Tomato growers with high-wire crops lose fruit because nobody walks every row often enough to catch disease or count ripe trusses. They need a driverless inspection robot. It runs along the heating pipes of each row, changes rows by itself over the concrete main aisle, and carries a camera and a climate probe past the plants on both sides.

A growers' cooperative will build 30 a year in its service workshop, which has a lathe, a mill, a welding bench and hand tools, and buys in other work. The same fitters repair the robots in the greenhouse.

The pipes are steel. Their ends lie on the aisle slab, and a return bend joins them at the row's far end, so nothing may hang between them below their top. The ground beside them is level with the slab or lower. People work in the rows, and condensate and spray fall from above.

| Need | Target or limit |
|---|---|
| Pipes | 51 mm outside, 550 mm centres |
| Width | 950 mm at most |
| Turning | on the spot in a 2.0 m aisle |
| Slab | uneven by 5 mm |
| Height, camera lowered | 1.7 m at most |
| Mass | 230 kg at most |
| Speed in the row | 0.4 m/s or more |
| Camera height | from 1.6 m or lower to 3.0 m or higher |
| Lowest view | 0.4 m above the aisle, 0.6 m from the row's middle, both sides |
| Extra instruments at the camera | 3 kg |
| Snag at the raised camera | 50 N sideways without tipping |
| Running time | 4.5 h at a mean 380 W, from 48 V |
| People | stops within 0.5 m; touch on any side stops it; emergency stop at each end (ISO 13850) |
| Surroundings | 5 to 40 °C, humid, drip and spray |
| Works cost | €18,000 |

**Design reasoning**

I size the load path at the mass limit, 230 kg or 2,260 N. The frame is rigid and the pipes are not straight, so at worst two diagonal rollers carry everything, 1,130 N each.

**Two ways of travelling**

The first idea is one set of wheels for both jobs: a roller and a floor wheel side by side at each corner, steered by skidding. With axles 1,256 mm apart and wheels about 700 mm apart, the scrub acts on an arm of 0.63 m and the drive on only 0.35 m. It turns only while its wheels spin, which wears the treads and spoils the heading. So I separate the jobs. Two solid axles with rollers serve the pipes. Two driven floor wheels at mid-length, with four castors, serve the aisle. The robot then turns about its own middle and sweeps a circle of 1.70 m.

The treads' undersides stand 44 mm above the slab, so pipes 51 mm high lift the castors by 7 mm. A castor then clears a 5 mm high spot beside them by 2 mm; with a lift of only 2 mm it would meet that spot and lift a roller. The price is a step: 7 mm on a level slab, 7 + 5 = 12 mm from a dip, and 1.4 mm more at the rear axle, because the mounted front tilts the robot. Even 7 mm would ask 1,130 × tan (34° − 11°) = 480 N of the front rollers while the driven rear axle mounts, and they grip with only about 225 N.

So a ramp leads up to each pipe. It is a 150 mm length of the same pipe, with its underside sawn off aslant, so that its top rises 1 in 10 from 36 to 51 mm. These 15 mm cover the 13.4 mm. A lug welded to its inner side is screwed to the slab. A flat top as wide as the pipe would foul the rollers' flanges. The ramps are (2,000 − 1,700)/2 = 150 mm long to stay out of the turning circle.

When the front axle mounts, the floor wheels push. Each is a 200 mm wheel on a swing arm with a spring: 9.8 N/mm × 23.4 mm × 274/150 gives about 420 N on the slab. The front axle then takes (2,260 − 840)/2 = 710 N, and the ramp asks 0.1 × 710 = 71 N, or up to 113 N as the springs slacken. The two wheels give 24 N m / 0.1 m = 240 N each. The arms swing 3° each way, about 8 mm at the wheel, which covers an uneven slab.

When the rear axle mounts, the floor wheels may already have left the slab. The ramp asks 0.1 × 1,130 = 113 N, and acetal on steel grips with roughly 0.2 × 1,130 = 225 N. The front rollers alone would manage that on dry pipes, but wet ones leave them less. With the rear axle driven too, its own rollers help themselves up and the grip doubles. So both axles are driven, which also lets either end go first. The ramp asks at most 113 N × 0.04 m = 4.5 N m of an axle. Each has 29 N m from a 400 W servo with a 25:1 planetary reducer, and cruising needs far less. At 120 rpm the robot runs at 0.5 m/s.

A right-angle gearbox on the axle would have to be under 80 mm high to stay above the return bend, since the axle rides 40 mm above the pipes' top. I put the motor higher and drive through a 1:1 chain, 06B with 17 teeth. Peak torque pulls it with 64 / 0.0259 = 2,470 N, against a breaking load of about 8.9 kN.

The rollers are turned from acetal, which runs quietly and spares the pipes. But round on round, 1,130 N presses with roughly 130 MPa, about twice acetal's yield stress. The treads may groove, so their life must be worked out, and a harder plastic chosen if it is too short. Their flanges lie outside the pipes and lean 30°, meeting the pipe after 2 mm of side play. The axle is C45 bar of 24.95 mm. The chain bends it most: at the sprocket's keyway the peak pull gives 1,530 N × 273 mm / 1,240 mm³ = 337 MPa. That leaves little in hand, and the axle would give by about 4 mm, which slackens the chain. So the drivers are set to give no more than 15 N m, over three times what the ramp asks; that makes only 80 MPa and 1 mm. With 1,130 N on one roller, the weight adds 1,000 N × 111 mm / 1,240 mm³ = 90 MPa at its hub's keyway. Both reverse as the axle turns, so the keyways' fatigue is still to be calculated, and may ask for a thicker axle. The axle is too long for the workshop's lathe, so I press a short turned journal into each end. Self-aligning bearings in milled aluminium blocks forgive what the welded frame strays.

**The floor wheel's tight spot**

A hub bearing in the aluminium arm carries each floor wheel, so the reducer delivers torque only. Its 14 mm output sits in a socket in the wheel shaft, where the key bears on just 14.5 × 2 mm. That is 3,430 N / 29 mm² = 118 MPa rated and 217 MPa at the 44 N m peak. The drivers are set to hold that peak, but it isn't shown that the key bears it through all reversals. Its allowed pressure has to be found; if that is lower, the reducer needs a larger output.

**Frame and skins**

The frame is welded from 38.1 mm square tube with a 2.1 mm wall. With the whole weight at mid-span between the axles, each side rail takes 354 N m, or 109 MPa, against a yield of 235 MPa. The axle pads are drilled and tapped in one jig after welding, because welding would move the holes.

A moulded body would look smoother, but only 30 robots a year would share its tools, and €18,000 has no room for that. All skins below the head are 1.52 mm steel, laser-cut, folded where needed and painted. Thin flat doors bow between their screws, so each has 18 screws at a pitch of 100 mm to keep its foam gasket squeezed. Opening a door is slow, and that is the price of the sheet.

**Getting the camera up and down again**

A column with one moving stage can't do it: under the 1.7 m limit it has at most 1.1 m of closed height, and it cannot rise by more than that. Two moving stages would have to stand about 1.0 m closed to reach 3.0 m, which uses up nearly all of the height limit. I take three stages of 660 mm in a 900 mm column, which puts the tilt axis at 1.40 to 3.38 m. I buy the column, with self-locking screws and its coiled cable inside. Developing our own would not fit the cost aim. It is rated 500 N, and the head with its 3 kg of instruments weighs well under that.

A 50 N snag at full height tips with 50 × 3.33 = 166 N m. At my estimated 180 kg the robot rights itself with 180 × 9.81 × 0.275 = 486 N m. The battery lies low in the middle to keep it so. The column's foot stands on a thick pad across two frame tubes, and its M8 screws see about 500 N each.

The camera pans on a hollow spindle through 20:80 spur gears. A slip ring lets it turn without end, so it serves both sides. Swinging about 5 kg at 0.15 m up to 60°/s in half a second takes 0.24 N m plus seal drag, against 4 N m. The tilt axis passes close to the camera's middle, so the camera balances on it. The instruments are screwed to four M4 clearance holes in the roof of the camera's bracket. With their centre 40 mm above that roof, and so 84 mm from the axis, 3 kg ask 3 × 9.81 × 0.084 = 2.5 N m of a 3 N m worm servo, which holds itself. Their centre may lie at most 100 mm from the axis. The yoke reaches 70 mm out so that the camera looks past the head. The lowest truss lies about 62° down. The tilt goes to 75°, but the robot's own roof cuts the view at 68°.

**Power, leads and stopping**

4.5 h × 380 W is 1,710 Wh. A 48 V, 40 Ah lithium iron phosphate pack holds 1,920 Wh, weighs 20 kg and lifts out through either side door. Leads pass the floor pan in split grommets whose 32 mm holes let the plugs through, so a motor can be changed without cutting its cable. The camera's and light's leads stand in loops long enough for the whole tilt.

A lidar at each end watches the way ahead, a safety edge runs round the whole outline, and each end has a stop button. Both lidars stand 19 mm behind the edge. Set 34 mm further out, the front one would have a clearer view, but its 68 mm wide nose would stand 15 mm proud and meet a flat obstacle first. The front stop button sits in a pocket 14 mm deep. Its head stands 15 mm out and latches after 5 mm, so 10 mm are left above the rim. In a pocket of 26 mm it would stand only 3 mm out, and a flat hand would stop at the rim. Every stop ramps the drives down, and the brakes close after 0.6 s. Even without any slowing before that, in the row the robot has gone 0.5 × 0.6 = 0.3 m when they close, and sliding to rest at a grip of 0.2 adds 0.06 m. On the aisle the floor drives could reach 0.79 m/s, and only their two wheels brake, so the drivers are set to hold 0.5 m/s there too. In a turn on the spot that is too fast: the bumper's corners lie 0.85 m from the middle and the wheels 0.35 m, so 0.3 m at the wheels is 0.73 m at the corners. The drivers need a lower limit for turns.

**Putting it together**

The frame is welded and coated first. Axles, chain drives and swing arms then go on from below, and battery, drive plate and column from above. Body, console and front cap are wired on the bench and lowered over the column as one piece. The rear cap, skirts and bumper follow, then the control plate, the back cover, the head and the doors. A straight driver reaches each screw at its step.

**Against the brief**

Met: the pipe gauge; the free space between the pipes, where the treads are level with their top and all else is higher; width, 834 mm over the bumper; turning, 1.70 m; lowered height, below 1.6 m over the cable loops; speed, 0.5 m/s; camera height, 1.40 to 3.38 m; the lowest view, at 62° of a usable 68°; and the snag, with nearly three times the moment needed.

Missed: the 3 kg of instruments. The bracket holds them and the drives carry them, but the gland has no way for another lead. Gland and slip ring must get a way for it, which may ask for larger ones. Touch sensing is missed too. The safety edge feels only what meets it between 216 and 244 mm above the slab. More edges must run all round below it, also where the sides have no skirt, and cover the body above; their heights have to be worked out.

To be tested: the emergency stops at both ends; the front lidar's view from behind the edge; mass, because 180 kg is only an estimate and the robot may come nearer 200; running time; stopping distance, in turns once their speed is lowered; grip on wet slab and wet pipes, above all on the ramps; the slab's unevenness, since a wheel in a dip presses less; the sway of the raised column; and sealing against spray and heat.

Not costed: the ramps, two for each row, and the works cost. The bought column and the folded skins serve it.

Open points, neither of them in the model below yet: the added edges and the instruments' lead. Both hold up its release, as do the speed in turns and the sums for treads, axle keyways and output key. The ramps are fixed to the greenhouse's slab, so the model of the robot doesn't show them.

design.py (build123d, millimetres) builds the pieces and their assembly, and ends with product, the parts list, where each made piece names the folder of its shop programs. Its other words: bodies: what moves as one, the first standing still; joins: how the copies of a body hold; joints: a tree, each at 0 in the pose drawn; stops: copies that meet at the end of a range; couples: gears, screws, belts and cables; rolls: how it runs on the floor; springs: their two ends; cables: drawn only; order: each copy with the way it comes from, and how far; show: about six seconds of the product at work; along: threaded on before the wire is fixed; carries: the load of its use; yearly: how many are made in a year; spec: the ratings, loads, sizes and flows of such a product; drives: what moves each axis; tools: tool points with their payload; unit: two parts of one bought reducer or screw. Part 1 of 7:

FILE: design.py
"""Greenhouse pipe-rail inspection robot. The floor is z = 0, mid-length is y = 0, and the face looks towards -y."""
import math
from collections import namedtuple

from build123d import *


# ---- Stock, in the gauges that are sold
SKIN = 1.52  # all outer sheet
SHEET = 1.9  # battery tray and screen clamp
THIN_PLATE, PLATE, THICK_PLATE, PAD = 3.04, 4.76, 6.35, 9.53
SHIM = 0.91  # nominal: the belt's shims are picked to suit the frame as welded
SOFT_SHEET, GASKET_GAP = 3, 2  # acrylic, rubber and foam; a foam gasket as it is squeezed
TUBE, TUBE_WALL, TUBE_R = 38.1, 2.1, 4  # square tube of the frame
BEND_R, PLATE_BEND_R = 2, 4  # inside radius of bends in sheet, and in thin plate
CLEAR = {3: 3.4, 4: 4.5, 5: 5.5, 6: 6.6, 8: 9, 10: 10.5}  # clearance holes
PITCH = {3: 0.5, 4: 0.7, 5: 0.8, 6: 1, 8: 1.25, 10: 1.5}
CLINCH_HOLE, STANDOFF_HOLE, VENT_HOLE = 6.4, 4.2, 6
GROMMET_HOLE, GROMMET_WAY, GROMMET_PITCH = 32, 8.5, 13  # the hole passes a motor's plug; the split grommet takes two leads
RIVET_NUT_HOLE, RIVET_NUT_HEAD = 6, 0.8  # M4; skins and shims bear on the heads
SEAM, RELIEF = 1, 1.6  # gap between two skins; slit beside a flange
EDGE_BREAK, HAND_OPENING = 0.3, 80  # on cut edges that a hand meets: outlines, and openings with a longer rim than this

# ---- Chassis
WIDTH, CORNER_R = 780, 72
LENGTH = 1500  # the rear end repeats the front
SKIRT_Z, BELT_Z, DECK_Z = 115, 230, 355  # lower edge, middle of the bumper, top of the deck
TIER_DEEP, SKIRT_DEEP = 265, 240
DECK_LIP = 20  # folded down along the inner edge
DECK_RIB_YS, DECK_RIB_H = (120, 235), 45  # under the rear deck, which bears a person
NOTCH_Y, NOTCH_W, NOTCH_H = 136, 36, 28  # in the skirt, over each axle end
RANGERS_HIGH = [(-161, 299), (161, 299)]  # x, z
RANGERS_LOW = [(-262, 166), (262, 166)]
RANGER_THREAD, RANGER_L = 18, 26
LIDAR_W, LIDAR_H, LIDAR_DEEP, LIDAR_OUT = 68, 53, 66, 42
LIDAR_CAP_D, LIDAR_CAP_AT = 26, (8, 31)  # y, z
LIDAR_SCREWS, LIDAR_PLUGS, LIDAR_IN = (-25, 25), (-9, 9), 14  # from below
LIDAR_BACK = 34  # both stand behind the bumper
M12_D, M12_L, M12_ROOM = 12, 9, 18  # a sensor's socket, and the hole that its plug's nut turns in
CARRIER_H, CARRIER_OUT, CARRIER_WEB, CARRIER_WALL, CARRIER_LIP = 28, 10, 2.5, 1.8, 0.8
EDGE_OUT = 27  # the rubber's crown, from the skirt
EDGE_ROW = 7  # the carrier's two rows of screws, above and below its middle
UPPER_END_SCREWS, LOWER_END_SCREWS = (-250, 250), (-150, 150)  # x
UPPER_SIDE_SCREWS, LOWER_SIDE_SCREWS = (60, 260, 455, 510, 645), (35, 110, 535, 645)  # y from mid-length
BELT_HOLE, BELT_SLOT = 5, (10, 6)  # in the carrier and the skins' ends; in the skins' sides
SHIM_SIZE = (1320, 30)
WHEEL_GUARD_L, WHEEL_GUARD_DEEP, WHEEL_GUARD_Z = 260, 72, 25  # too low for a toe
END_Y, SIDE_X = LENGTH / 2, WIDTH / 2
TIER_Y = END_Y - TIER_DEEP

# ---- Frame
FRAME_LOW, FRAME_TOP = BELT_Z - TUBE / 2, BELT_Z + TUBE / 2
RAIL_X, BEAM_Y = (half - SKIN - RIVET_NUT_HEAD - TUBE / 2 for half in (SIDE_X - SHIM, END_Y))
RAIL_L, BEAM_L, CROSS_L = 1344, 620, 2 * RAIL_X - TUBE
AXLE_Y, MIDDLE_Y, DRIVE_Y = 628, 345, 190  # the three pairs of cross members
STUB_X, STUB_L = 200, BEAM_Y - AXLE_Y - TUBE
BEARER_X, BEARER_L = 170, 2 * DRIVE_Y - TUBE  # under the battery
PAD_Z = 128  # underside of the axle pads
POST_L = FRAME_LOW - PAD_Z - PAD
AXLE_POST_X, AXLE_PAD = 365, (44, 118)
CASTOR_X, CASTOR_Y, CASTOR_PAD = 365, 500, (68, 80)  # the castors swivel 13 clear of the pipes, even with a flange against one
PAN_SIZE, PAN_TOP = (760, 960), FRAME_TOP + SKIN
LEADS_Y = -118  # between drive plate and battery
PAN_GROMMETS = {"right": (95, LEADS_Y), "left": (-95, LEADS_Y), "front": (215, LEADS_Y), "rear": (-148, 405), "reader": (0, LEADS_Y),
                "edges": (-215, LEADS_Y)}
MAST_Y, MAST_PAD, MAST_BOLTS = 280, (190, 206), 154

# ---- Rail axles
GAUGE, PIPE_D, SIDE_PLAY = 550, 51, 2
SHAFT_D, SHAFT_LEAD = 25, 0.3
JOURNAL_D = SHAFT_D + 0.01  # k6, for the wheels' bearings
AXLE_D = SHAFT_D - 0.05  # hubs and sprocket slide over its zinc
TREAD_D, FLANGE_D = 80, 144
RAIL_LIFT = 7  # pipes that lie on the aisle raise the castors off it by this; ramps lead up to them
AXLE_Z = PIPE_D - RAIL_LIFT + TREAD_D / 2
ROLLER_X, ROLLER_L, FLANGE_CONE = 212, 128, 30  # the roller's inner end; its length; the lean of the flange's face
TREAD_L = GAUGE / 2 + SIDE_PLAY + PIPE_D / 2 * math.tan(math.radians(45 - FLANGE_CONE / 2)) - ROLLER_X  # the cone meets the pipe after the side play
FLANGE_RIM = ROLLER_L - TREAD_L - (FLANGE_D - TREAD_D) / 2 * math.tan(math.radians(FLANGE_CONE))
HUB_D, HUB_T, SPIGOT_D, SPIGOT_L, HUB_PCD = 75, 14, 44, 36, 60  # spigot and screws
ROLLER_TAP, HUB_SCREW_SUNK = 19, 14  # thread depth in the roller; the set screw's counterbore
SPACER_D, SPACER_L, ROLLER_PLAY = 31, 9, 0.6  # the play lets the roller grow with heat
AXLE_BEARING_BORE, AXLE_BEARING_D, AXLE_BEARING_W = 20, 47, 18  # 2204, which aligns itself to the welded pads
AXLE_BEARING_SHOULDER, BLOCK_LIP, AXLE_END_D = 28, 41, AXLE_BEARING_BORE + 0.01  # the journals are k6
SEAT_GRIP = 0.02  # N7 seats in aluminium
BLOCK_X, BLOCK_T, BLOCK_W, BLOCK_DROP = 343, 30, 66, 28
BLOCK_EARS, BLOCK_EAR_T, BLOCK_BOLTS = 114, 12, 94
AXLE_BEARING_X = ROLLER_X + ROLLER_L + ROLLER_PLAY + SPACER_L
AXLE_L = 2 * AXLE_BEARING_X  # the bearings stop on its ends
JOURNAL_SHANK_D, JOURNAL_SHANK_L, JOURNAL_GRIP = 14, 30, 0.03  # the axle is too long to turn, so its journals are pressed in
KEY_W, KEY_H, KEY_SUNK, KEY_TOP, KEY_L, SHORT_KEY_L = 8, 7, 4, 15.8, 32, 25  # DIN 6885
HUB_KEY_X = ROLLER_X + 14

# ---- Gearmotors and chain drives
SERVO_SQUARE, REDUCER_L, REDUCER_PILOT, REDUCER_PCD = 60, 90, 50, 70
OUTPUT_D, OUTPUT_L, OUTPUT_KEY_W, OUTPUT_KEY_TOP = 14, 35, 5, 9.3
RAIL_STATOR_L, FLOOR_STATOR_L, BRAKE_L, ENCODER_L = 98, 72, 34, 26
RAIL_RATIO, FLOOR_RATIO = 25, 40
CHAIN_X, MOTOR_PLATE_X = 86, 60
SLIDE_SIZE, SLIDE_SCREWS, MOTOR_WINDOW = (140, 64), [(-58, 0), (58, 0)], 60  # the screws lie on the chain's middle line, where a driver passes
SLACKEN, TAKE_UP = 3, 11  # the slide's travel to the axle, and from it
GUARD_DROP, GUARD_HALF, GUARD_X, GUARD_FROM = 36, 32, 100, -54  # measured from the motor along the chain
GUARD_TAB, GUARD_SCREWS = 16, [(-44, -45), (50, -45)]

# ---- Floor drives
WHEEL_D, WHEEL_W, WHEEL_X = 200, 50, 350
WHEEL_Z = WHEEL_D / 2
WHEEL_CAP_D, WHEEL_CAP_T = 36, 8
ARM_X, ARM_T, ARM_H, ARM_HEEL_H, ARM_TAIL_H = 254, 48, 64, 48, 20  # fully drooped, the arm clears the pipe by 14
WHEEL_BEARING_D, WHEEL_BEARING_W, WHEEL_BEARING_SHOULDER = 52, 37, 35  # a hub bearing: the wheel's screw preloads its two rows
CAP_LIP, SUPPORT_BORE, SUPPORT_T = 45, 42, 2.5  # the cap and the ring that it stands between
PIVOT_Y, STOP_Y, SPRING_Y, SWING = -150, 70, 124, 3
ARM_HOLES, ARM_HOLE_D = (-62, -96), 22
SLEEVE_D, BUSH_D, BUSH_L, BUSH_FLANGE = 16, 18, 17, 1
SLEEVE_L = ARM_T + 2 * BUSH_FLANGE + 0.4
ARM_MID_X = ARM_X + ARM_T / 2
SHAFT_COLLAR_D, SHAFT_COLLAR_L, SOCKET_DEEP, SOCKET_KEY_L, SHAFT_TAP = 32, 5, 34, 21, 24
UNDERCUT_D, UNDERCUT_L = 19.2, 7  # the slotting tool runs out here, and the key's round end lies in it
WHEEL_SHAFT_X = ARM_X + ARM_T - WHEEL_BEARING_W - SHAFT_COLLAR_L
WHEEL_HUB_X = ARM_X + ARM_T + SPACER_L
WHEEL_SHAFT_L = WHEEL_HUB_X + WHEEL_W - 1 - WHEEL_SHAFT_X
SEAT_D, SEAT_T, SEAT_SPIGOT_D, SEAT_H = 38, 6, 27, 12
SPRING_D, SPRING_WIRE, SPRING_COILS, SPRING_FREE = 36, 4, 8, 106  # the two wheels bear half of the robot's weight
SPRING_LOW, SPRING_HIGH = WHEEL_Z + ARM_TAIL_H / 2 + SEAT_T, FRAME_LOW - THICK_PLATE - SEAT_T
READER_SIZE, READER_Z, READER_SCREWS = (70, 50, 60), 120, (-22, 22)

# ---- Body
ROOF_Z, BODY_LEAN = 590, 14
BODY_Y = TIER_Y - SEAM
ROOF_Y = BODY_Y - (ROOF_Z - DECK_Z) * math.tan(math.radians(BODY_LEAN))
DOOR_SIZE, DOOR_OPENING, DOOR_Z = (640, 290), (590, 240), 402
DOOR_SCREW_PITCH = 100  # close, so that the thin door bears on its gasket all round
DOOR_SCREWS = [((k - 2.5) * DOOR_SCREW_PITCH, z) for k in range(6) for z in (-133, 133)]
DOOR_SCREWS += [(y, k * DOOR_SCREW_PITCH) for y in (-308, 308) for k in (-1, 0, 1)]
ROOF_WINDOW, ROOF_WINDOW_Y, KERB_H = (400, 76), -374, 10  # into the console
RIB_YS, RIB_H, RIB_LIP = (-200, 100), 25, 16  # under the roof
DUCT_SIZE, DUCT_WALL, DUCT_X = (60, 340, 25), 1.5, 275  # two lie below the doors' sills, one under the roof
HOOD_GROMMETS = [(-110, 300), (110, 300)]  # x, z in both end walls
HUB_SIZE, HUB_Z, HUB_PORT_PITCH = (30, 110, 18), 286, 16  # a sensor hub on each end wall
REAR_STOP, MAIN_SWITCH, CHARGE_SOCKET = (0, 170), (-190, 130), (-300, 130)  # towards -x, and up the rear wall from the deck
ISOLATOR_SIDE, ISOLATOR_D, ISOLATOR_DEEP, ISOLATOR_SCREWS, ISOLATOR_STUDS = 70, 54, 46, 56, 30  # the main switch
ISOLATOR_SEAL, ISOLATOR_GROOVE = (57, 67, 1.5), 1.2  # bore, outside and free thickness; the depth of its groove
AERIAL_AT = (-250, 330)
BATTERY_SIZE, BATTERY_Y, TRAY_H, STRAP_W, STRAP_STUD_X = (380, 220, 180), 30, 22, 40, 218
BATTERY_PLAY, BATTERY_UP = 1, SHEET + SOFT_SHEET  # in the tray, on its mat
GRIP_SIZE, GRIP_UP = (30, 120, 34), 125  # a handle in each end, facing the doors
FOAM_SIZE, FOAM_X, FOAM_SQUEEZE = (50, 38, 6), 160, 1.5  # between strap and battery, close to the strap's legs
STRAP_H = BATTERY_UP + BATTERY_SIZE[2] + FOAM_SIZE[2] - FOAM_SQUEEZE
BATTERY_TERMINALS, BATTERY_SOCKET = [(110, -80), (160, -80)], (-140, -80)  # plus and minus; management board
DRIVE_PLATE_SIZE, DRIVE_PLATE_Y = (680, 320), -302
DRIVE_PLATE_STUDS = [(x, y) for x in (-328, 328) for y in (-145, 145)]
PAN_STUD, PAN_STUD_L = 5, 16  # self-clinching
PAN_STUDS = [(-STRAP_STUD_X, BATTERY_Y), (STRAP_STUD_X, BATTERY_Y), *[(x, DRIVE_PLATE_Y + y) for x, y in DRIVE_PLATE_STUDS]]
DRIVER_ROW, POWER_ROW, EAR, EAR_T = 72, -88, 7, 4  # on the drive plate; the units' fixing ears
DRIVER_SIZE, DRIVER_XS = (90, 140, 38), {"rear": -190, "left": -95, "lift": 0, "right": 95, "front": 190}
DRIVER_PLUGS = {"motor": (20, 57), "encoder": (-20, 57), "supply": (20, -62), "logic": (-20, -54), "bus": (20, -46), "safety": (-20, -38),
                "speed": (20, -30)}
Unit = namedtuple("Unit", "x size across along")  # its terminals stand in a grid on top
POWER_UNITS = {"Inertial unit": Unit(-290, (40, 46, 22), 1, 1), "Brake release": Unit(-215, (90, 100, 60), 2, 2),
               "Fuse block": Unit(-95, (120, 80, 36), 4, 2), "Precharge unit": Unit(0, (40, 70, 30), 2, 2),
               "Contactor": Unit(65, (58, 58, 60), 2, 2), "Bus bar": Unit(135, (44, 110, 30), 2, 4), "Control fuse": Unit(183, (24, 60, 26), 1, 2),
               "Main fuse": Unit(222, (32, 84, 36), 1, 2), "Charge fuse": Unit(260, (24, 60, 26), 1, 2),
               "Charge diode": Unit(297, (36, 70, 26), 1, 2)}
BUS_COVER_H, BUS_COVER_WALL, BUS_COVER_WAY, BUS_CLIP_L, BUS_CLIP_BARB = 14, 1.5, 8.5, 14, 0.6

# ---- Console, measured from the foot of its face
CONSOLE_W, FOOT_Y = 550, -678
FACE_L, FACE_LEAN, DESK_L, DESK_LEAN, CREASE_R, BROW_R, BROW_L = 490, 17, 275, 40, 50, 6, 26
FACE_DEEP, LIP = 20, 24  # the face is a shallow tray; the flanges that join it to the sides
CONSOLE_DEEP = 488
EYE_X, EYE_UP, EYE_D, EYE_DEEP, LAMP_D, LAMP_THREAD = 96, 394, 81, 18, 70, 20
LINER_FLANGE_D, LINER_WALL, LINER_PCD, FLANGE_T, STUD_HOLE = 112, 2.5, 99, 3, 6  # behind the face
NOSE_SIZE, NOSE_UP, NOSE_STUD_X = (80, 47), 291, 54
SMILE_SPAN, SMILE_UP, SMILE_SAG, SMILE_W, SMILE_LAP, TAPE_T = 320, 273, 55, 23, 12, 1
SCREEN_SIZE, SCREEN_UP, SCREEN_PROUD = (272, 220), 138, 7
SCREEN_FOIL, SCREEN_GLASS, GLASS_T = (266, 156), (224, 132), 4
SCREEN_CUT, SCREEN_DEEP, SCREEN_SCREWS = (260, 202), 36, 75  # VESA 75
BEZEL_RIM = 1  # round the groove of the panel seal; it stops on the desk
CLAMP_SIZE, CLAMP_FLANGE, JACK_PITCH, JACK_L = (290, 130), 20, (270, 90), 45  # the jack screws bear right behind that rim
POCKET_X, POCKET_UP, POCKET_L, POCKET_W, POCKET_DEEP = 215, 134, 208, 66, 14  # a latched stop button still stands out of it
SWITCH_PITCH, SWITCH_HOLE = 62, 22.3  # the left pocket repeats the right
LEGEND_SIZE, LEGEND_UP = (28, 9, 1), 21  # a blank plate above each switch
DRAIN_DOWN, DRAIN_THREAD, DRAIN_BORE, DRAIN_NECK, DRAIN_L = 96, 10, 5.5, 9, 27  # a hose tail at each pocket's lowest point
HOSE_BORE, HOSE_D, HOSE_BEND, HOSE_Y, HOSE_END_Z, HOSE_HOLE = 8, 12, 40, -530, 205, 16  # through the deck, to end under the frame
HOSE_CLIP_W, HOSE_CLIP_T = 8, 0.8
FACE_SCREWS, DESK_SCREWS = (60, 250, 440), (60, 215)
FOOT_SCREWS, SEAT_SCREWS = (105, 162), (305, 440)
LIP_X = CONSOLE_W / 2 - 14
LEDGE_W, BROW_SEAL, BROW_SQUEEZE = 22, (14, 12), 1.3  # the back reaches under the brow, with a rubber strip between them
BACK_OPENING, COVER_SIZE, BACK_Z, DRIVER_WAY = (470, 392), (544, 432), 455, (12, 20)  # a driver's way to each upper seam screw
COVER_SCREWS = [(x, z) for x in (-248, 248) for z in (-180, -60, 60, 180)] + [(x, z) for x in (-130, 0, 130) for z in (-205, 205)]
FAN_AT, SPEAKER_AT, SPEAKER_SCREWS, INLETS = (60, 110), (-110, 110), 56, [(-110, -120), (110, -120)]  # on the cover, seen from behind
LOUVRE_SIDE, LOUVRE_DEEP = 86, 12
CONTROL_PLATE_SIZE, CONTROL_Y, BAR_H = (380, 380), 353, 30
CONTROL_SCREWS = [(x, z) for x in (-175, 175) for z in (-178, 178)]
COMPUTER_SIZE, COMPUTER_AT, CONSOLE_BOARD_AT = (180, 120, 55), (60, 85), (-115, 85)
DIN_L, DIN_UP, DIN_SCREWS = 350, -80, (-165, 165)
DIN_UNITS = {"24 V converter": (-152, (40, 125, 110)), "12 V converter": (-101, (52, 90, 55)), "Speed monitor": (-51, (45, 99, 110)),
             "Safety relay": (-5, (45, 99, 110)), "Fuse terminals": (55, (62, 70, 50)),
             "Router": (118, (46, 110, 80))}  # place along the rail, and size
CREASE = (FACE_L * math.sin(math.radians(FACE_LEAN)), FACE_L * math.cos(math.radians(FACE_LEAN)))
BROW = (CREASE[0] + DESK_L * math.sin(math.radians(DESK_LEAN)), CREASE[1] + DESK_L * math.cos(math.radians(DESK_LEAN)))
CONSOLE_H, SEAT_Z = BROW[1], ROOF_Z - DECK_Z
FACE = Plane((0, 0, 0), x_dir=(1, 0, 0), z_dir=(0, -math.cos(math.radians(FACE_LEAN)), math.sin(math.radians(FACE_LEAN))))
DESK = Plane((0, *CREASE), x_dir=(1, 0, 0), z_dir=(0, -math.cos(math.radians(DESK_LEAN)), math.sin(math.radians(DESK_LEAN))))
REAR_WALL = Plane((0, BODY_Y, DECK_Z), x_dir=(-1, 0, 0), z_dir=(0, math.cos(math.radians(BODY_LEAN)), math.sin(math.radians(BODY_LEAN))))

# ---- Mast and sensor head
COLUMN_SIDES, COLUMN_WALL, COLUMN_H, STAGE_STROKE, STAGE_CAP = (130, 112, 94, 76), 3, 900, 660, 10
COLUMN_FOOT, COLUMN_FOOT_T, COLUMN_Z, COLUMN_SCREWS = 180, 12, FRAME_TOP + PAD, 56
COLUMN_SOCKETS = {"lift": -44, "network": -22, "link": 0, "motors": 22, "supply": 44}  # the last four lead up to the head
ROOF_HOLE, MAST_COVER, COLLAR_GRIP = 190, 230, 0.5  # the column's foot passes through the roof
MAST_COVER_SCREWS = [place for out in (-105, 105) for along in (-55, 55) for place in ((out, along), (along, out))]
HEAD_SIZE, HEAD_LIP, LID_SIZE, LID_GASKET_W = (150, 220, 135), 26, (160, 278), 12
LID_SCREWS, LID_SPACER_D = [(x, y) for x in (-50, 50) for y in (-125, 125)], 8
HEAD_BOARD_Y, CLIMATE_AT, WEEP_AT, WEEP_D = -60, (0, 88), (-60, 90), 3
MODULE, PINION_TEETH, GEAR_TEETH, GEAR_W, GEAR_UP, BACKLASH = 1, 20, 80, 6, 3, 0.1
PAN_MOTOR_Y = MODULE * (PINION_TEETH + GEAR_TEETH) / 2
PAN_BEARING_D, PAN_BEARING_W, PAN_BEARING_SHOULDER = 37, 7, 28.8  # 6805
HOUSING_D, HOUSING_FLANGE_D, HOUSING_FLANGE_T, HOUSING_PCD, CLIP_ROOM = 44, 62, 18, 53, 39
HOUSING_H, HOUSING_KERB = PLATE + HOUSING_FLANGE_T, 2  # below the lid's top, and above it
HOUSING_LIP_T = 2  # between the two bearings, so that it holds the turret both down and up
PAN_BEARING_ZS = (-2 * PAN_BEARING_W - HOUSING_LIP_T, -PAN_BEARING_W)  # their undersides, from the lid's top
SLIP_RING_D, SLIP_RING_L, SLIP_FLANGE_D, SLIP_FLANGE_T, SLIP_PCD, SLIP_ROTOR_D, SLIP_ROTOR_L = 22, 42, 44, 2.5, 35, 14, 14
TURRET_D, TURRET_H, TURRET_PCD, TURRET_TAP, SPINDLE_BORE = 42, 32, 33, 10, 16
GLAND_PITCH, GLAND_L, GLAND_H = 1.5, 12, 23  # M16, in the spindle's mouth, with thread sealant
GLAND_WAYS = {"camera": (0, -2.7, 5), "light": (2.3, 2.6, 3), "tilt": (-1.9, 2.6, 3.5)}  # x, y and size of each lead
HOME_ANGLE, MAGNET_R, MAGNET_D, MAGNET_H = -20, 34, 5, 3  # a magnet in the gear marks the pan's zero
REED_R, REED_THREAD, REED_PITCH, REED_L, REED_GAP = 37, 5, 0.5, 25, 1.5
PINION_HUB_D, PINION_H, PINION_SCREW_UP = 17, 14, 9.5
COVER_H, COVER_WALL, COVER_FLANGE, COVER_FLANGE_T = 22, 2, 8, 4
COVER_EARS, COVER_EAR_D, COVER_FOOT_D = [(-42, -42), (42, -42), (-33, 58), (33, 58)], 12, 9  # the feet stop the gasket's squeeze
V_RING_H, V_RING_W, V_RING_GRIP, V_RING_LIP, COVER_COLLAR_D = 5, 7, 0.3, 0.5, 58  # VA-40 as fitted, and the face that its lip runs on
YOKE_W, YOKE_FOOT, YOKE_BOSS, YOKE_BEND_R = 210, 56, 62, 6
YOKE_BORE, YOKE_SCREWS = 28, 36  # in both cheeks
TILT_AXIS = (70, 65)  # out and up from the turret's top: the camera looks down past the lid
CAMERA_TILT, TILT_LIMITS = 35, (-15, 75)
TILT_CASE, TILT_CASE_H, TILT_MOTOR_D, TILT_MOTOR_L, TILT_MOTOR_UP = 46, 35, 25, 40, 6  # the tilt servo, as sold
TILT_OUTPUT_D, TILT_OUTPUT_L, TILT_PILOT, TILT_PCD = 24, 9, 6, 16
TRUNNION_D, TRUNNION_PLAY, TRUNNION_FLANGE_D, TRUNNION_FLANGE_T, END_PLAY = 20, 0.08, 60, 5, 0.5
TILT_BUSH_D, TILT_BUSH_L, TILT_BUSH_FLANGE_D, TILT_BUSH_FLANGE_T = 23, 7, 30, 1.5
CAMERA_SIZE, CAMERA_UP, LIGHT_SIZE, LIGHT_UP, CAMERA_SCREW_Y = (42, 175, 32), -12, (26, 160, 20), 22, 60  # up from the tilt axis
OPTIC_PLUG_Y, CORD_PLUG_L = 40, 45  # the camera's socket lies to one side, the light's to the other
BRACKET_W, BRACKET_PLATE_W = YOKE_W - 2 * TILT_OUTPUT_L, 176
BRACKET_BACK, BRACKET_LOW, BRACKET_HIGH, BRACKET_ROOF, BRACKET_EAR = 23, -36, 42, 56, 46  # from the tilt axis, on which it balances
INSTRUMENT_Z, INSTRUMENT_PITCH, INSTRUMENT_UP = 18, (16, 140), 40  # holes in the bracket's roof for extra instruments; their centre above it
BOARD_SIZE, BOARD_T, BOARD_HOLES, STANDOFF_L = (110, 80), 1.6, (100, 70), 10
BOARD_PLUGS = {"supply": (-47, 19), "motors": (-36, -31), "tilt": (-21.3, -31), "pan": (-2, -31), "lamps": (22, -31), "fan": (36, -31),
               "link": (-30, 31), "sensors": (-12, 31), "buttons": (12, 31)}

# ---- Swivel castor, as sold
CASTOR_D = 60  # wheel diameter
CASTOR_W = 28  # tread width
CASTOR_H = 82  # total height, floor to plate top
CASTOR_PL = 77  # plate length
CASTOR_PW = 67  # plate width
CASTOR_PT = 3  # plate thickness
CASTOR_HX = 61.5  # bolt holes apart, along the plate's length
CASTOR_HY = 51.5  # bolt holes apart, along its width
CASTOR_HOLE = 7  # bolt hole
CASTOR_OFF = 18  # axle behind the swivel axis
CASTOR_HUB = 32  # hub length, between the fork's legs
CASTOR_AXLE = 8  # axle rivet
CASTOR_T = 3  # fork sheet thickness
CASTOR_RACE = 50  # diameter of the swivel bearing
CASTOR_RH = 9  # height of the swivel bearing

# ---- Sprocket 06B-1, as sold
SPROCKET_PITCH = 9.525  # chain pitch
SPROCKET_ROLLER = 6.35  # chain roller diameter
SPROCKET_N = 17  # teeth
SPROCKET_T = 5.3  # tooth width
SPROCKET_PCD = 51.84  # pitch diameter
SPROCKET_OD = 55.7  # diameter over the tips
SPROCKET_HUB = 40  # hub diameter
SPROCKET_L = 28  # overall length, teeth and hub
SPROCKET_SCREW = 6  # set screw thread

# ---- Roller chain 06B-1, as sold
CHAIN_PITCH = SPROCKET_PITCH  # pitch
CHAIN_LINKS = 50  # length in pitches
CHAIN_ROLLER = SPROCKET_ROLLER  # roller diameter
CHAIN_B1 = 5.72  # width between the inner plates
CHAIN_B2 = 8.53  # width over an inner link
CHAIN_PIN = 3.28  # pin diameter
CHAIN_PIN_L = 13.5  # pin length: width over the whole chain
CHAIN_H = 8.26  # height of the straight plates
CHAIN_B3 = 10.73  # width over an outer link
CHAIN_N1 = CHAIN_N2 = SPROCKET_N  # teeth of both sprockets
CHAIN_C = (CHAIN_LINKS - SPROCKET_N) * CHAIN_PITCH / 2  # distance between the sprockets' axes
CHAIN_SLOPE = 90 - 3.5 * 360 / SPROCKET_N  # a roller then lies in the gap over the axle's key

# ---- Emergency stop with a flat mushroom head, as sold
STOP_D = 22  # threaded body in the hole
STOP_COLLAR = 29.5  # collar diameter
STOP_COLLAR_H = 11  # collar height
STOP_HEAD = 38  # mushroom head diameter
STOP_HEAD_H = 10  # head height
STOP_RISE = 29  # head's top above the panel
STOP_TRAVEL = 5  # travel to the latch
STOP_MAX_PANEL = 5  # thickest panel
STOP_NUT = 29  # fixing ring diameter
STOP_NUT_H = 6  # fixing ring height
STOP_DEEP = 47  # depth behind the panel's front
STOP_BLOCK_W = 10  # width of one contact block
STOP_BLOCK_L = 38  # length of the contact blocks
STOP_BLOCKS = 2  # contact blocks side by side
STOP_SCREW = 5.5  # head of a terminal screw, turned from behind

# ---- Push button, as sold
BUTTON_BEZEL = 29.5  # bezel diameter
BUTTON_BEZEL_H = 11  # bezel height
BUTTON_THREAD = 22  # barrel thread, major diameter
BUTTON_BUTTON = 22.5  # button diameter
BUTTON_TRAVEL = 4  # button travel
BUTTON_BLOCKS, ENABLING_BLOCKS = [0], [-10, 10]  # x of each contact block's middle; the enabling switch has one for each channel
BUTTON_BLOCK_L = 40  # contact block length, along y
BUTTON_DEPTH = 52  # depth behind the panel's front

# ---- Key switch, as sold
KEY_SWITCH_BEZEL = 30  # bezel diameter
KEY_SWITCH_RIM = 9  # bezel height above the panel
KEY_SWITCH_FACE = 19  # diameter of the turning part in the bezel
KEY_SWITCH_TALL = 42  # highest point above the panel
KEY_SWITCH_DRAWN = 45
KEY_SWITCH_BLOCKS = 1  # contact blocks, side by side
KEY_SWITCH_DEPTH = 45  # depth behind the panel's front, without wires

# ---- Pan gear motor, as sold
PAN_MOTOR_D = 36  # gearbox diameter
PAN_MOTOR_MOTOR = 35.8  # motor diameter
PAN_MOTOR_GEAR = 39.5  # gearbox length
PAN_MOTOR_CAN = 57  # motor length behind it
PAN_MOTOR_ENC = 14  # encoder's length behind the motor, without its plug
PAN_MOTOR_SHAFT = 8  # shaft diameter
PAN_MOTOR_FLAT = 7  # shaft thickness at the flat
PAN_MOTOR_CUT = 15  # length of the flat
PAN_MOTOR_E = 20  # shaft length from the front face
PAN_MOTOR_BOSS = 22  # centring boss diameter
PAN_MOTOR_BH = 2.5  # centring boss height
PAN_MOTOR_PCD = 28  # bolt circle
PAN_MOTOR_N = 4  # tapped holes
PAN_MOTOR_MS = 3  # thread of the holes
PAN_MOTOR_DEEP = 7  # depth of the holes

# ---- Axial fan, as sold
Fan = namedtuple("Fan", "side deep pitch hole flange bore hub blades struts strut lead")
LARGE_FAN = Fan(side=80, deep=25, pitch=71.5, hole=4.3, flange=4, bore=76.4, hub=35, blades=7, struts=4, strut=3, lead=1.4)

# ---- Circlip DIN 471, as sold
CIRCLIP_T = 1.2  # ring thickness
CIRCLIP_LUG = 4.4  # height of the lugs, across the ring
CIRCLIP_B = 3  # ring's width opposite the gap
CIRCLIP_HOLE = 2  # plier holes
CIRCLIP_WIDE = 4  # width of a lug, along the ring
CIRCLIP_GROOVE = 23.9  # groove diameter
CIRCLIP_GAP = 4.2  # gap between the lugs, fitted


BOTTOM = (Align.CENTER, Align.CENTER, Align.MIN)
TOP = (Align.CENTER, Align.CENTER, Align.MAX)


def polar(radius, degrees):
    return radius * math.cos(math.radians(degrees)), radius * math.sin(math.radians(degrees))


def ring(diameter, count, start=45):
    """Points on a bolt circle."""
    return [polar(diameter / 2, start + k * 360 / count) for k in range(count)]


def grid(x_pitch, y_pitch):
    """The four corners of a hole pattern."""
    return [(x * x_pitch / 2, y * y_pitch / 2) for x in (-1, 1) for y in (-1, 1)]


def inset(points, gaps, closed=True):
    """The corners of an outline whose edges are moved to their left, each by its gap."""
    corners = [Vector(p) for p in points]
    edges = list(zip(corners, corners[1:] + corners[:closed]))
    ways = [(b - a).normalized() for a, b in edges]
    lefts = [Vector(-w.Y, w.X) for w in ways]
    moved = []
    for k, corner in enumerate(corners):
        before, after = (k - 1, k) if closed else (max(k - 1, 0), min(k, len(edges) - 1))
        start = corner + lefts[before] * gaps[before]
        slide = 0 if before == after else (gaps[after] - (start - corner).dot(lefts[after])) / ways[before].dot(lefts[after])
        moved.append(tuple(start + ways[before] * slide)[:2])
    return moved


def folded(plane, points, thickness, radii=None):
    """Section of a bent sheet: points trace one face, the metal lies to their left, radii are the inside radii."""
    radii = radii or [BEND_R] * (len(points) - 2)
    other = inset(points, [thickness] * (len(points) - 1), closed=False)
    lefts = [(Vector(b) - Vector(a)).cross(Vector(c) - Vector(b)).Z > 0 for a, b, c in zip(points, points[1:], points[2:])]
    with BuildSketch(plane) as section:
        Polygon(*points, *other[::-1], align=None)
        for near, far, radius, left in zip(points[1:], other[1:], radii, lefts):
            for corner, outside in ((near, left), (far, not left)):
                fillet(section.vertices().sort_by_distance(corner)[0], radius + thickness * outside)
    return section.sketch


def flange(start, end, up, leg, thickness):
    """A flange folded square from a sheet's edge. start and end lie on its outer corner; the sheet lies to their left, seen from up."""
    along = Vector(end) - Vector(start)
    plane = Plane(start, x_dir=along.cross(Vector(up)), z_dir=along.normalized() * -1)
    with BuildPart() as part:
        extrude(folded(plane, [(-BEND_R - thickness - 1, 0), (0, 0), (0, leg)], thickness), amount=along.length, dir=along)
    return part.part


def relieve(start, end):
    """Takes the room of a flange out of the sketch in hand, with a relief slit at each of its ends."""
    along = Vector(end) - Vector(start)
    with Locations(Vector(start) + along / 2):
        Rectangle(along.length + 2 * RELIEF, 2 * (BEND_R + SKIN + 0.9), rotation=math.degrees(math.atan2(along.Y, along.X)), mode=Mode.SUBTRACT)


def break_edges(panel, size, thickness=SKIN):
    """Chamfers the outline and the large openings of the panel in hand, on both faces; a size of 0 leaves it as it is cut."""
    if size:
        skins = [face for face in panel.faces() if all(abs(edge.length - thickness) > 0.001 for edge in face.edges())]
        wires = [face.outer_wire() for face in skins] + [wire for face in skins for wire in face.inner_wires() if wire.length > HAND_OPENING]
        rims = [edge for wire in wires for edge in wire.edges()]
        chamfer([edge for edge in rims if rims.count(edge) == 1], size)


def holes(plane, points, diameter, depth):
    """Holes into the piece in hand, from a plane that lies on its face."""
    with Locations(*[plane.location * Pos(*p) for p in points]):
        Cylinder(diameter / 2, depth, align=TOP, mode=Mode.SUBTRACT)


def blind_holes(plane, points, diameter, depth, drill, drill_depth):
    """Tapped blind holes: the thread, and the pilot drill below it."""
    holes(plane, points, diameter, depth)
    holes(plane, points, drill, drill_depth)


def slots(plane, centre, size, pitch, count):
    """A field of vent slots."""
    with BuildSketch(plane) as field:
        with Locations(centre), GridLocations(*pitch, *count):
            SlotOverall(max(size), min(size), rotation=90 * (size[1] > size[0]))
    return field.sketch


def turned(points):
    """A body of revolution about z from (radius, z) corners."""
    with BuildPart() as part:
        with BuildSketch(Plane.XZ):
            Polygon(*points, align=None)
        revolve(axis=Axis.Z)
    return part.part


# ---- End caps and bumper. They are drawn for the front end, from the middle of its face.
def end_wall(depth, low, high, rangers):
    outline = [(-SIDE_X, depth), (-SIDE_X, 0), (SIDE_X, 0), (SIDE_X, depth)]
    with BuildPart() as wall:
        extrude(folded(Plane.XY.offset(low), outline, SKIN, [CORNER_R - SKIN] * 2), amount=high - low, dir=(0, 0, 1))
        holes(Plane.XZ, rangers, RANGER_THREAD + 0.4, SKIN)
    return wall.part


def skin_screw_holes(end_xs, side_ys, z):
    """The slots in the sides take up what the rolled corners stray."""
    holes(Plane.XZ, [(x, z) for x in end_xs], BELT_HOLE, SKIN)
    extrude(belt_slots([END_Y - y for y in side_ys], z), amount=SIDE_X, both=True, mode=Mode.SUBTRACT)


def belt_slots(ys, z):
    with BuildSketch(Plane.YZ) as row:
        with Locations(*[(y, z) for y in ys]):
            SlotOverall(*BELT_SLOT)
    return row.sketch


def open_slots(ends, top):
    """Slots that run from the top edge down to these screws, so that a piece slides up between screws that are started."""
    with BuildSketch(Plane.YZ) as row:
        for y, z in ends:
            with Locations((y, top)):
                SlotCenterToCenter(2 * (top - z), BELT_HOLE, rotation=90)
    return row.sketch


def make_lower_skirt(edge_break=EDGE_BREAK):
    with BuildPart() as skirt:
        add(end_wall(SKIRT_DEEP, SKIRT_Z, BELT_Z - SEAM / 2, RANGERS_LOW))
        skin_screw_holes(LOWER_END_SCREWS, [y for y in LOWER_SIDE_SCREWS if y > END_Y - SKIRT_DEEP], BELT_Z - EDGE_ROW)
        with BuildSketch(Plane.YZ):
            with Locations((NOTCH_Y, SKIRT_Z)):
                RectangleRounded(NOTCH_W, 2 * NOTCH_H, 2)
        extrude(amount=SIDE_X, both=True, mode=Mode.SUBTRACT)
        break_edges(skirt, edge_break)
    return skirt.part


def make_upper_tier(edge_break=EDGE_BREAK):
    with BuildPart() as tier:
        add(end_wall(TIER_DEEP, BELT_Z + SEAM / 2, DECK_Z - SKIN, RANGERS_HIGH))
        skin_screw_holes(UPPER_END_SCREWS, [y for y in UPPER_SIDE_SCREWS if y > TIER_Y], BELT_Z + EDGE_ROW)
        break_edges(tier, edge_break)
    return tier.part


def deck_plate(edge_break):
    lidar_y = LIDAR_IN + LIDAR_BACK
    with BuildPart() as deck:
        with BuildSketch() as plan:
            Rectangle(WIDTH, TIER_DEEP - BEND_R - SKIN, align=(Align.CENTER, Align.MIN))
            fillet(plan.vertices().group_by(Axis.Y)[0], CORNER_R)
            with Locations((0, lidar_y)):
                SlotCenterToCenter(LIDAR_PLUGS[1] - LIDAR_PLUGS[0], M12_ROOM, mode=Mode.SUBTRACT)
        extrude(amount=-SKIN)
        if edge_break:  # on top only: the underside is welded to the tier
            chamfer(deck.faces().sort_by(Axis.Z)[-1].outer_wire().edges().sort_by(Axis.Y)[:-1], edge_break)
        add(flange((2 - SIDE_X, TIER_DEEP, 0), (SIDE_X - 2, TIER_DEEP, 0), (0, 0, -1), DECK_LIP, SKIN))
        holes(Plane.XY, [(x, lidar_y) for x in LIDAR_SCREWS], CLEAR[4], SKIN)
    return deck.part


def make_rear_deck(edge_break=EDGE_BREAK):
    return deck_plate(edge_break)


def make_front_deck(edge_break=EDGE_BREAK):
    with BuildPart() as deck:
        add(deck_plate(edge_break))
        holes(Plane.XY, [(x, END_Y + FOOT_Y + y) for x in (-LIP_X, LIP_X) for y in FOOT_SCREWS], CLEAR[6], SKIN)
        holes(Plane.XY, [(x, END_Y + HOSE_Y) for x in (-POCKET_X, POCKET_X)], HOSE_HOLE, SKIN)
    return deck.part


def z_rib(high):
    """From the underside of the sheet that it stiffens."""
    with BuildPart() as rib:
        section = [(RIB_LIP, SKIN - high), (0, SKIN - high), (0, 0), (-RIB_LIP, 0)]
        extrude(folded(Plane.YZ, section, SKIN), amount=SIDE_X - SKIN - SEAM, both=True)
    return rib.part


def make_deck_rib():
    return z_rib(DECK_RIB_H)


def make_belt_shim():
    """From the middle of its outer face. The upper skins go on with room to spare, and it fills that room."""
    top = CARRIER_H / 2
    with BuildPart() as shim:
        with Locations((0, 0, top)):
            Box(SHIM, *SHIM_SIZE, align=(Align.MAX, Align.CENTER, Align.MAX))
        extrude(open_slots([(y, row) for row, y in RAIL_NUTS], top), amount=-SHIM, mode=Mode.SUBTRACT)
    return shim.part


def make_wheel_guard(edge_break=EDGE_BREAK):
    """From its outer face, on the floor. Its two returns close the wheel's nips, and prop it against the side rail."""
    half, shoulder, top = WHEEL_GUARD_L / 2, FRAME_LOW - SEAM / 2, BELT_Z - SEAM / 2
    plan = [(-WHEEL_GUARD_DEEP, -half), (0, -half), (0, half), (-WHEEL_GUARD_DEEP, half)]
    with BuildPart() as guard:
        extrude(folded(Plane.XY.offset(WHEEL_GUARD_Z), plan, SKIN), amount=shoulder - WHEEL_GUARD_Z, dir=(0, 0, 1))
        with Locations((0, 0, shoulder)):
            Box(SKIN, WHEEL_GUARD_L - 12, top - shoulder, align=(Align.MAX, Align.CENTER, Align.MIN))
        extrude(open_slots([(y, BELT_Z + row) for row, y in RAIL_NUTS if row < 0 and abs(y) < half], top), amount=-SKIN, mode=Mode.SUBTRACT)
        break_edges(guard, edge_break)
    return guard.part


def carrier_section():
    """(out from the skirt, up from the middle): a channel with a lip on each leg that holds the rubber's foot."""
    high, inner = CARRIER_H / 2, CARRIER_H / 2 - CARRIER_WALL
    half = [(0, high), (CARRIER_OUT, high), (CARRIER_OUT, inner - CARRIER_LIP), (CARRIER_OUT - 2, inner - CARRIER_LIP), (CARRIER_OUT - 2, inner),
            (CARRIER_WEB, inner)]
    return [(u, -v) for u, v in half] + half[::-1]


def belt_line():
    with BuildLine() as line:
        FilletPolyline((SIDE_X, END_Y - SEAM), (SIDE_X, 0), (-SIDE_X, 0), (-SIDE_X, END_Y - SEAM), radius=CORNER_R)
    return line.wire()


BELT_START = Plane((SIDE_X, END_Y - SEAM, 0), x_dir=(1, 0, 0), z_dir=(0, -1, 0))


def make_edge_carrier():
    with BuildPart() as carrier:
        with BuildSketch(BELT_START):
            Polygon(*carrier_section(), align=None)
        sweep(path=belt_line())
        holes(Plane.XZ.offset(CARRIER_WEB), [(x, row) for row, x in BEAM_NUTS], BELT_HOLE, CARRIER_WEB)
        holes(Plane.YZ.offset(SIDE_X + CARRIER_WEB), [(END_Y - y, row) for row, y in RAIL_NUTS if y > 0], BELT_HOLE, WIDTH + 2 * CARRIER_WEB)
    return carrier.part


def make_safety_edge():
    high, foot = CARRIER_H / 2, CARRIER_H / 2 - CARRIER_WALL - 0.1
    with BuildPart() as edge:
        with BuildSketch(BELT_START) as section:
            with Locations((CARRIER_OUT, 0)):
                Rectangle(EDGE_OUT - CARRIER_OUT, 2 * high, align=(Align.MIN, Align.CENTER))
            fillet(section.vertices().group_by(Axis.X)[-1], 10)
            with Locations((CARRIER_OUT + 8, 0)):
                RectangleRounded(9, 18, 4, mode=Mode.SUBTRACT)  # chamber of the contact strips
            with Locations((CARRIER_OUT - 1, 0)):
                Rectangle(2, 2 * (foot - CARRIER_LIP))
            with Locations((CARRIER_OUT - 3.4, 0)):
                Rectangle(2.8, 2 * foot)  # the foot stands clear of the screw heads
        sweep(path=belt_line())
    return edge.part


# ---- Body
def body_outline(low):
    return [(BODY_Y, low), (BODY_Y, DECK_Z), (ROOF_Y, ROOF_Z), (-ROOF_Y, ROOF_Z), (-BODY_Y, DECK_Z), (-BODY_Y, low)]


HUB_SCREWS = [(way * (HUB_SIZE[1] / 2 + EAR), HUB_Z) for way in (-1, 1)]
ISOLATOR_HOLES = grid(ISOLATOR_SCREWS, ISOLATOR_SCREWS)

def make_hood(edge_break=EDGE_BREAK):
    roof = Plane.XY.offset(ROOF_Z)
    with BuildPart() as hood:
        extrude(folded(Plane.YZ, body_outline(FRAME_TOP + SEAM), SKIN), amount=SIDE_X - SKIN, both=True)
        with BuildSketch(roof):
            with Locations((0, ROOF_WINDOW_Y)):
                RectangleRounded(*ROOF_WINDOW, 20)
            with Locations((0, MAST_Y)):
                RectangleRounded(ROOF_HOLE, ROOF_HOLE, 10)
        extrude(amount=-SKIN, mode=Mode.SUBTRACT)
        holes(roof, [(x, FOOT_Y + y) for x in (-LIP_X, LIP_X) for y in SEAT_SCREWS], CLEAR[6], SKIN)
        holes(roof, [(x, MAST_Y + y) for x, y in MAST_COVER_SCREWS], CLINCH_HOLE, SKIN)
        holes(roof, [AERIAL_AT], 16.4, SKIN)
        holes(Plane.XZ.offset(BODY_Y), HOOD_GROMMETS, GROMMET_HOLE, 2 * BODY_Y)
        holes(Plane.XZ.offset(BODY_Y), HUB_SCREWS, CLINCH_HOLE, 2 * BODY_Y)
        holes(REAR_WALL, [REAR_STOP, CHARGE_SOCKET], SWITCH_HOLE, SKIN)
        holes(REAR_WALL, [MAIN_SWITCH], ISOLATOR_D + 1, SKIN)
        holes(REAR_WALL, [(MAIN_SWITCH[0] + x, MAIN_SWITCH[1] + y) for x, y in ISOLATOR_HOLES], CLINCH_HOLE, SKIN)
        break_edges(hood, edge_break)
    return hood.part


def make_body_side(edge_break=EDGE_BREAK):
    with BuildPart() as side:
        with BuildSketch(Plane.YZ) as plate:
            Polygon(*body_outline(BELT_Z + SEAM / 2), align=None)
            fillet(plate.vertices().group_by(Axis.Y)[-1], BEND_R + SKIN)
            with Locations((0, DOOR_Z)):
                RectangleRounded(*DOOR_OPENING, 20, mode=Mode.SUBTRACT)
        extrude(amount=-SKIN)
        holes(Plane.YZ, [(y, DOOR_Z + z) for y, z in DOOR_SCREWS], CLINCH_HOLE, SKIN)
        extrude(belt_slots([y for row, y in RAIL_NUTS if row > 0 and abs(y) < BODY_Y], BELT_Z + EDGE_ROW), amount=-SKIN, mode=Mode.SUBTRACT)
        break_edges(side, edge_break)
    return side.part


def make_service_door(edge_break=EDGE_BREAK):
    with BuildPart() as door:
        with BuildSketch():
            RectangleRounded(*DOOR_SIZE, 14)
        extrude(amount=SKIN)
        holes(Plane.XY.offset(SKIN), DOOR_SCREWS, CLEAR[6], SKIN)
        break_edges(door, edge_break)
    return door.part


def gasket(outside, inside, screws, hole):
    """Foam, drawn free: it is squeezed by a third."""
    with BuildPart() as frame:
        with BuildSketch():
            RectangleRounded(*outside, 14)
            RectangleRounded(*inside, 10, mode=Mode.SUBTRACT)
        extrude(amount=SOFT_SHEET)
        holes(Plane.XY.offset(SOFT_SHEET), screws, hole, SOFT_SHEET)
    return frame.part


def make_door_gasket():
    return gasket(DOOR_SIZE, DOOR_OPENING, DOOR_SCREWS, CLEAR[6])


def make_roof_rib():
    return z_rib(RIB_H)


def mast_frame(outside, inside, thickness):
    with BuildPart() as frame:
        with BuildSketch():
            RectangleRounded(outside, outside, 12)
            RectangleRounded(inside, inside, 12, mode=Mode.SUBTRACT)
        extrude(amount=thickness)
        holes(Plane.XY.offset(thickness), MAST_COVER_SCREWS, CLEAR[6], thickness)
    return frame.part


def make_mast_collar():
    """Foam, bonded under the cover and drawn free: it is squeezed by a third, and its lip grips the column."""
    return mast_frame(MAST_COVER - 2, COLUMN_SIDES[0] - 2 * COLLAR_GRIP, SOFT_SHEET)


def make_mast_cover(edge_break=EDGE_BREAK):
    with BuildPart() as cover:
        add(mast_frame(MAST_COVER, COLUMN_SIDES[0] + 12, SKIN))
        break_edges(cover, edge_break)
    return cover.part


def make_window_kerb():
    """Keeps water on the roof away from the drivers below, and the cables off the cut edge."""
    wide, long = ROOF_WINDOW
    with BuildPart() as kerb:
        with BuildSketch():
            RectangleRounded(wide + 18, long + 18, 29)
            RectangleRounded(wide - 4, long - 4, 18, mode=Mode.SUBTRACT)
        extrude(amount=KERB_H)
    return kerb.part


# ---- Console
def on_face(plane, up, deep=0.0):
    """(y, z) of a point up the face or the desk, and behind it."""
    return tuple(plane.from_local_coords((0, up, -deep)))[1:]


def smile(width):
    with BuildSketch() as band:
        with BuildLine(mode=Mode.PRIVATE) as middle:
            SagittaArc((SMILE_SPAN / 2, 0), (-SMILE_SPAN / 2, 0), SMILE_SAG)
        SlotArc(middle.edge(), width)
    return band.sketch


def make_face_panel(edge_break=EDGE_BREAK):
    outline = [(BROW[0] + BROW_L, CONSOLE_H), BROW, CREASE, on_face(FACE, SEAM)]
    with BuildPart() as face:
        extrude(folded(Plane.YZ, outline, SKIN, [BROW_R, CREASE_R]), amount=CONSOLE_W / 2, both=True)
        holes(FACE, [(-EYE_X, EYE_UP), (EYE_X, EYE_UP)], EYE_D + 1, SKIN)
        with BuildSketch(FACE):
            with Locations((0, NOSE_UP)):
                RectangleRounded(*NOSE_SIZE, 1.5)
            with Locations((0, SMILE_UP)):
                add(smile(SMILE_W))
        extrude(amount=-SKIN, mode=Mode.SUBTRACT)
        with BuildSketch(DESK):
            with Locations((0, SCREEN_UP)):
                RectangleRounded(*SCREEN_CUT, 2)
            with Locations((-POCKET_X, POCKET_UP), (POCKET_X, POCKET_UP)):
                SlotOverall(POCKET_L, POCKET_W, rotation=90)
        extrude(amount=-SKIN, mode=Mode.SUBTRACT)
        break_edges(face, edge_break)
    return face.part


def seam_corners(deep):
    """Where a line that runs this far behind face and desk meets the deck, turns at the crease and meets the top."""
    outline = [(CONSOLE_DEEP, 0), (CONSOLE_DEEP, CONSOLE_H), BROW, CREASE, (0, 0)]
    return inset(outline, [0, 0, deep, deep, 0])[:1:-1]


def seam_runs():
    """The two stretches of the seam that have flanges, each from below."""
    return [(on_face(FACE, 28, FACE_DEEP), on_face(FACE, FACE_L - 22, FACE_DEEP)),
            (on_face(DESK, 22, FACE_DEEP), on_face(DESK, DESK_L - 36, FACE_DEEP))]


def seam_holes(diameter):
    for plane, ups in ((FACE, FACE_SCREWS), (DESK, DESK_SCREWS)):
        holes(plane.offset(SKIN - FACE_DEEP), [(LIP_X - CONSOLE_W / 2, up) for up in ups], diameter, 2 * SKIN)


def make_right_face_edge(edge_break=EDGE_BREAK):
    """The rim of the face, from its outer side."""
    foot, turn, top = seam_corners(FACE_DEEP)
    outline = [foot, turn, top, BROW, CREASE, (0, 0)]
    corners = inset(outline, [SEAM / 4, SEAM / 4, SKIN, SKIN, SKIN, SEAM])
    with BuildPart() as edge:
        with BuildSketch(Plane.YZ) as strip:
            Polygon(*corners, align=None)
            fillet(strip.vertices().sort_by_distance(corners[3])[0], BROW_R)
            fillet(strip.vertices().sort_by_distance(corners[4])[0], CREASE_R)
            for low, high in seam_runs():
                relieve(low, high)
        extrude(amount=-SKIN)
        for low, high in seam_runs():
            add(flange((0, *high), (0, *low), (-1, 0, 0), LIP, SKIN))
        seam_holes(CLINCH_HOLE)
        break_edges(edge, edge_break)
    return edge.part


def make_left_face_edge(edge_break=EDGE_BREAK):
    with BuildPart() as edge:
        add(mirror(make_right_face_edge(edge_break), Plane.YZ, mode=Mode.PRIVATE))
    return edge.part


def make_right_console_side(edge_break=EDGE_BREAK):
    foot, turn, top = seam_corners(FACE_DEEP)
    heel, shoulder = -BODY_Y - FOOT_Y, -ROOF_Y - FOOT_Y
    outline = [foot, (heel, 0), (shoulder, SEAT_Z), (CONSOLE_DEEP, SEAT_Z), (CONSOLE_DEEP, CONSOLE_H), top, turn]
    feet = [((last + 20, z), (first - 20, z)) for z, (first, last) in ((0, FOOT_SCREWS), (SEAT_Z, SEAT_SCREWS))]
    with BuildPart() as side:
        with BuildSketch(Plane.YZ):
            Polygon(*inset(outline, [SEAM / 2, SEAM, SEAM / 2, 0, 0, SEAM / 4, SEAM / 4]), align=None)
            for start, end in seam_runs() + feet:
                relieve(start, end)
        extrude(amount=-SKIN)
        for start, end in seam_runs() + feet:
            add(flange((0, *start), (0, *end), (-1, 0, 0), LIP, SKIN))
        seam_holes(CLEAR[6])
        holes(Plane.XY.offset(SKIN), [(LIP_X - CONSOLE_W / 2, y) for y in FOOT_SCREWS], CLINCH_HOLE, SKIN)
        holes(Plane.XY.offset(SEAT_Z + SKIN), [(LIP_X - CONSOLE_W / 2, y) for y in SEAT_SCREWS], CLINCH_HOLE, SKIN)
        break_edges(side, edge_break)
    return side.part


def make_left_console_side(edge_break=EDGE_BREAK):
    with BuildPart() as side:
        add(mirror(make_right_console_side(edge_break), Plane.YZ, mode=Mode.PRIVATE))
    return side.part


BACK = Plane((0, CONSOLE_DEEP, BACK_Z), x_dir=(-1, 0, 0), z_dir=(0, 1, 0))


def driver_ways():
    """Where the axes of the upper seam screws pass the console's back; the cover's gasket shuts these holes."""
    screws = [(on_face(FACE, FACE_SCREWS[-1]), FACE_LEAN), *[(on_face(DESK, up), DESK_LEAN) for up in DESK_SCREWS]]
    return [(x, z - (CONSOLE_DEEP - y) * math.tan(math.radians(lean)) - BACK_Z) for x in (-LIP_X, LIP_X) for (y, z), lean in screws]


LEDGE_Y, LEDGE_Z = BROW[0] + BROW_L + SEAM, CONSOLE_H - SKIN - BROW_SEAL[1] + BROW_SQUEEZE


def make_console_back(edge_break=EDGE_BREAK):
    outline = [(CONSOLE_DEEP, SEAT_Z + 0.5), (CONSOLE_DEEP, CONSOLE_H), (LEDGE_Y, CONSOLE_H), (LEDGE_Y, LEDGE_Z), (LEDGE_Y - LEDGE_W, LEDGE_Z)]
    with BuildPart() as back:
        extrude(folded(Plane.YZ, outline, SKIN), amount=CONSOLE_W / 2 - SKIN, both=True)
        with BuildSketch(BACK):
            RectangleRounded(*BACK_OPENING, 10)
            with Locations(*driver_ways()):
                SlotOverall(DRIVER_WAY[1], DRIVER_WAY[0], rotation=90)
        extrude(amount=-SKIN, mode=Mode.SUBTRACT)
        holes(BACK, COVER_SCREWS, CLINCH_HOLE, SKIN)
        break_edges(back, edge_break)
    return back.part
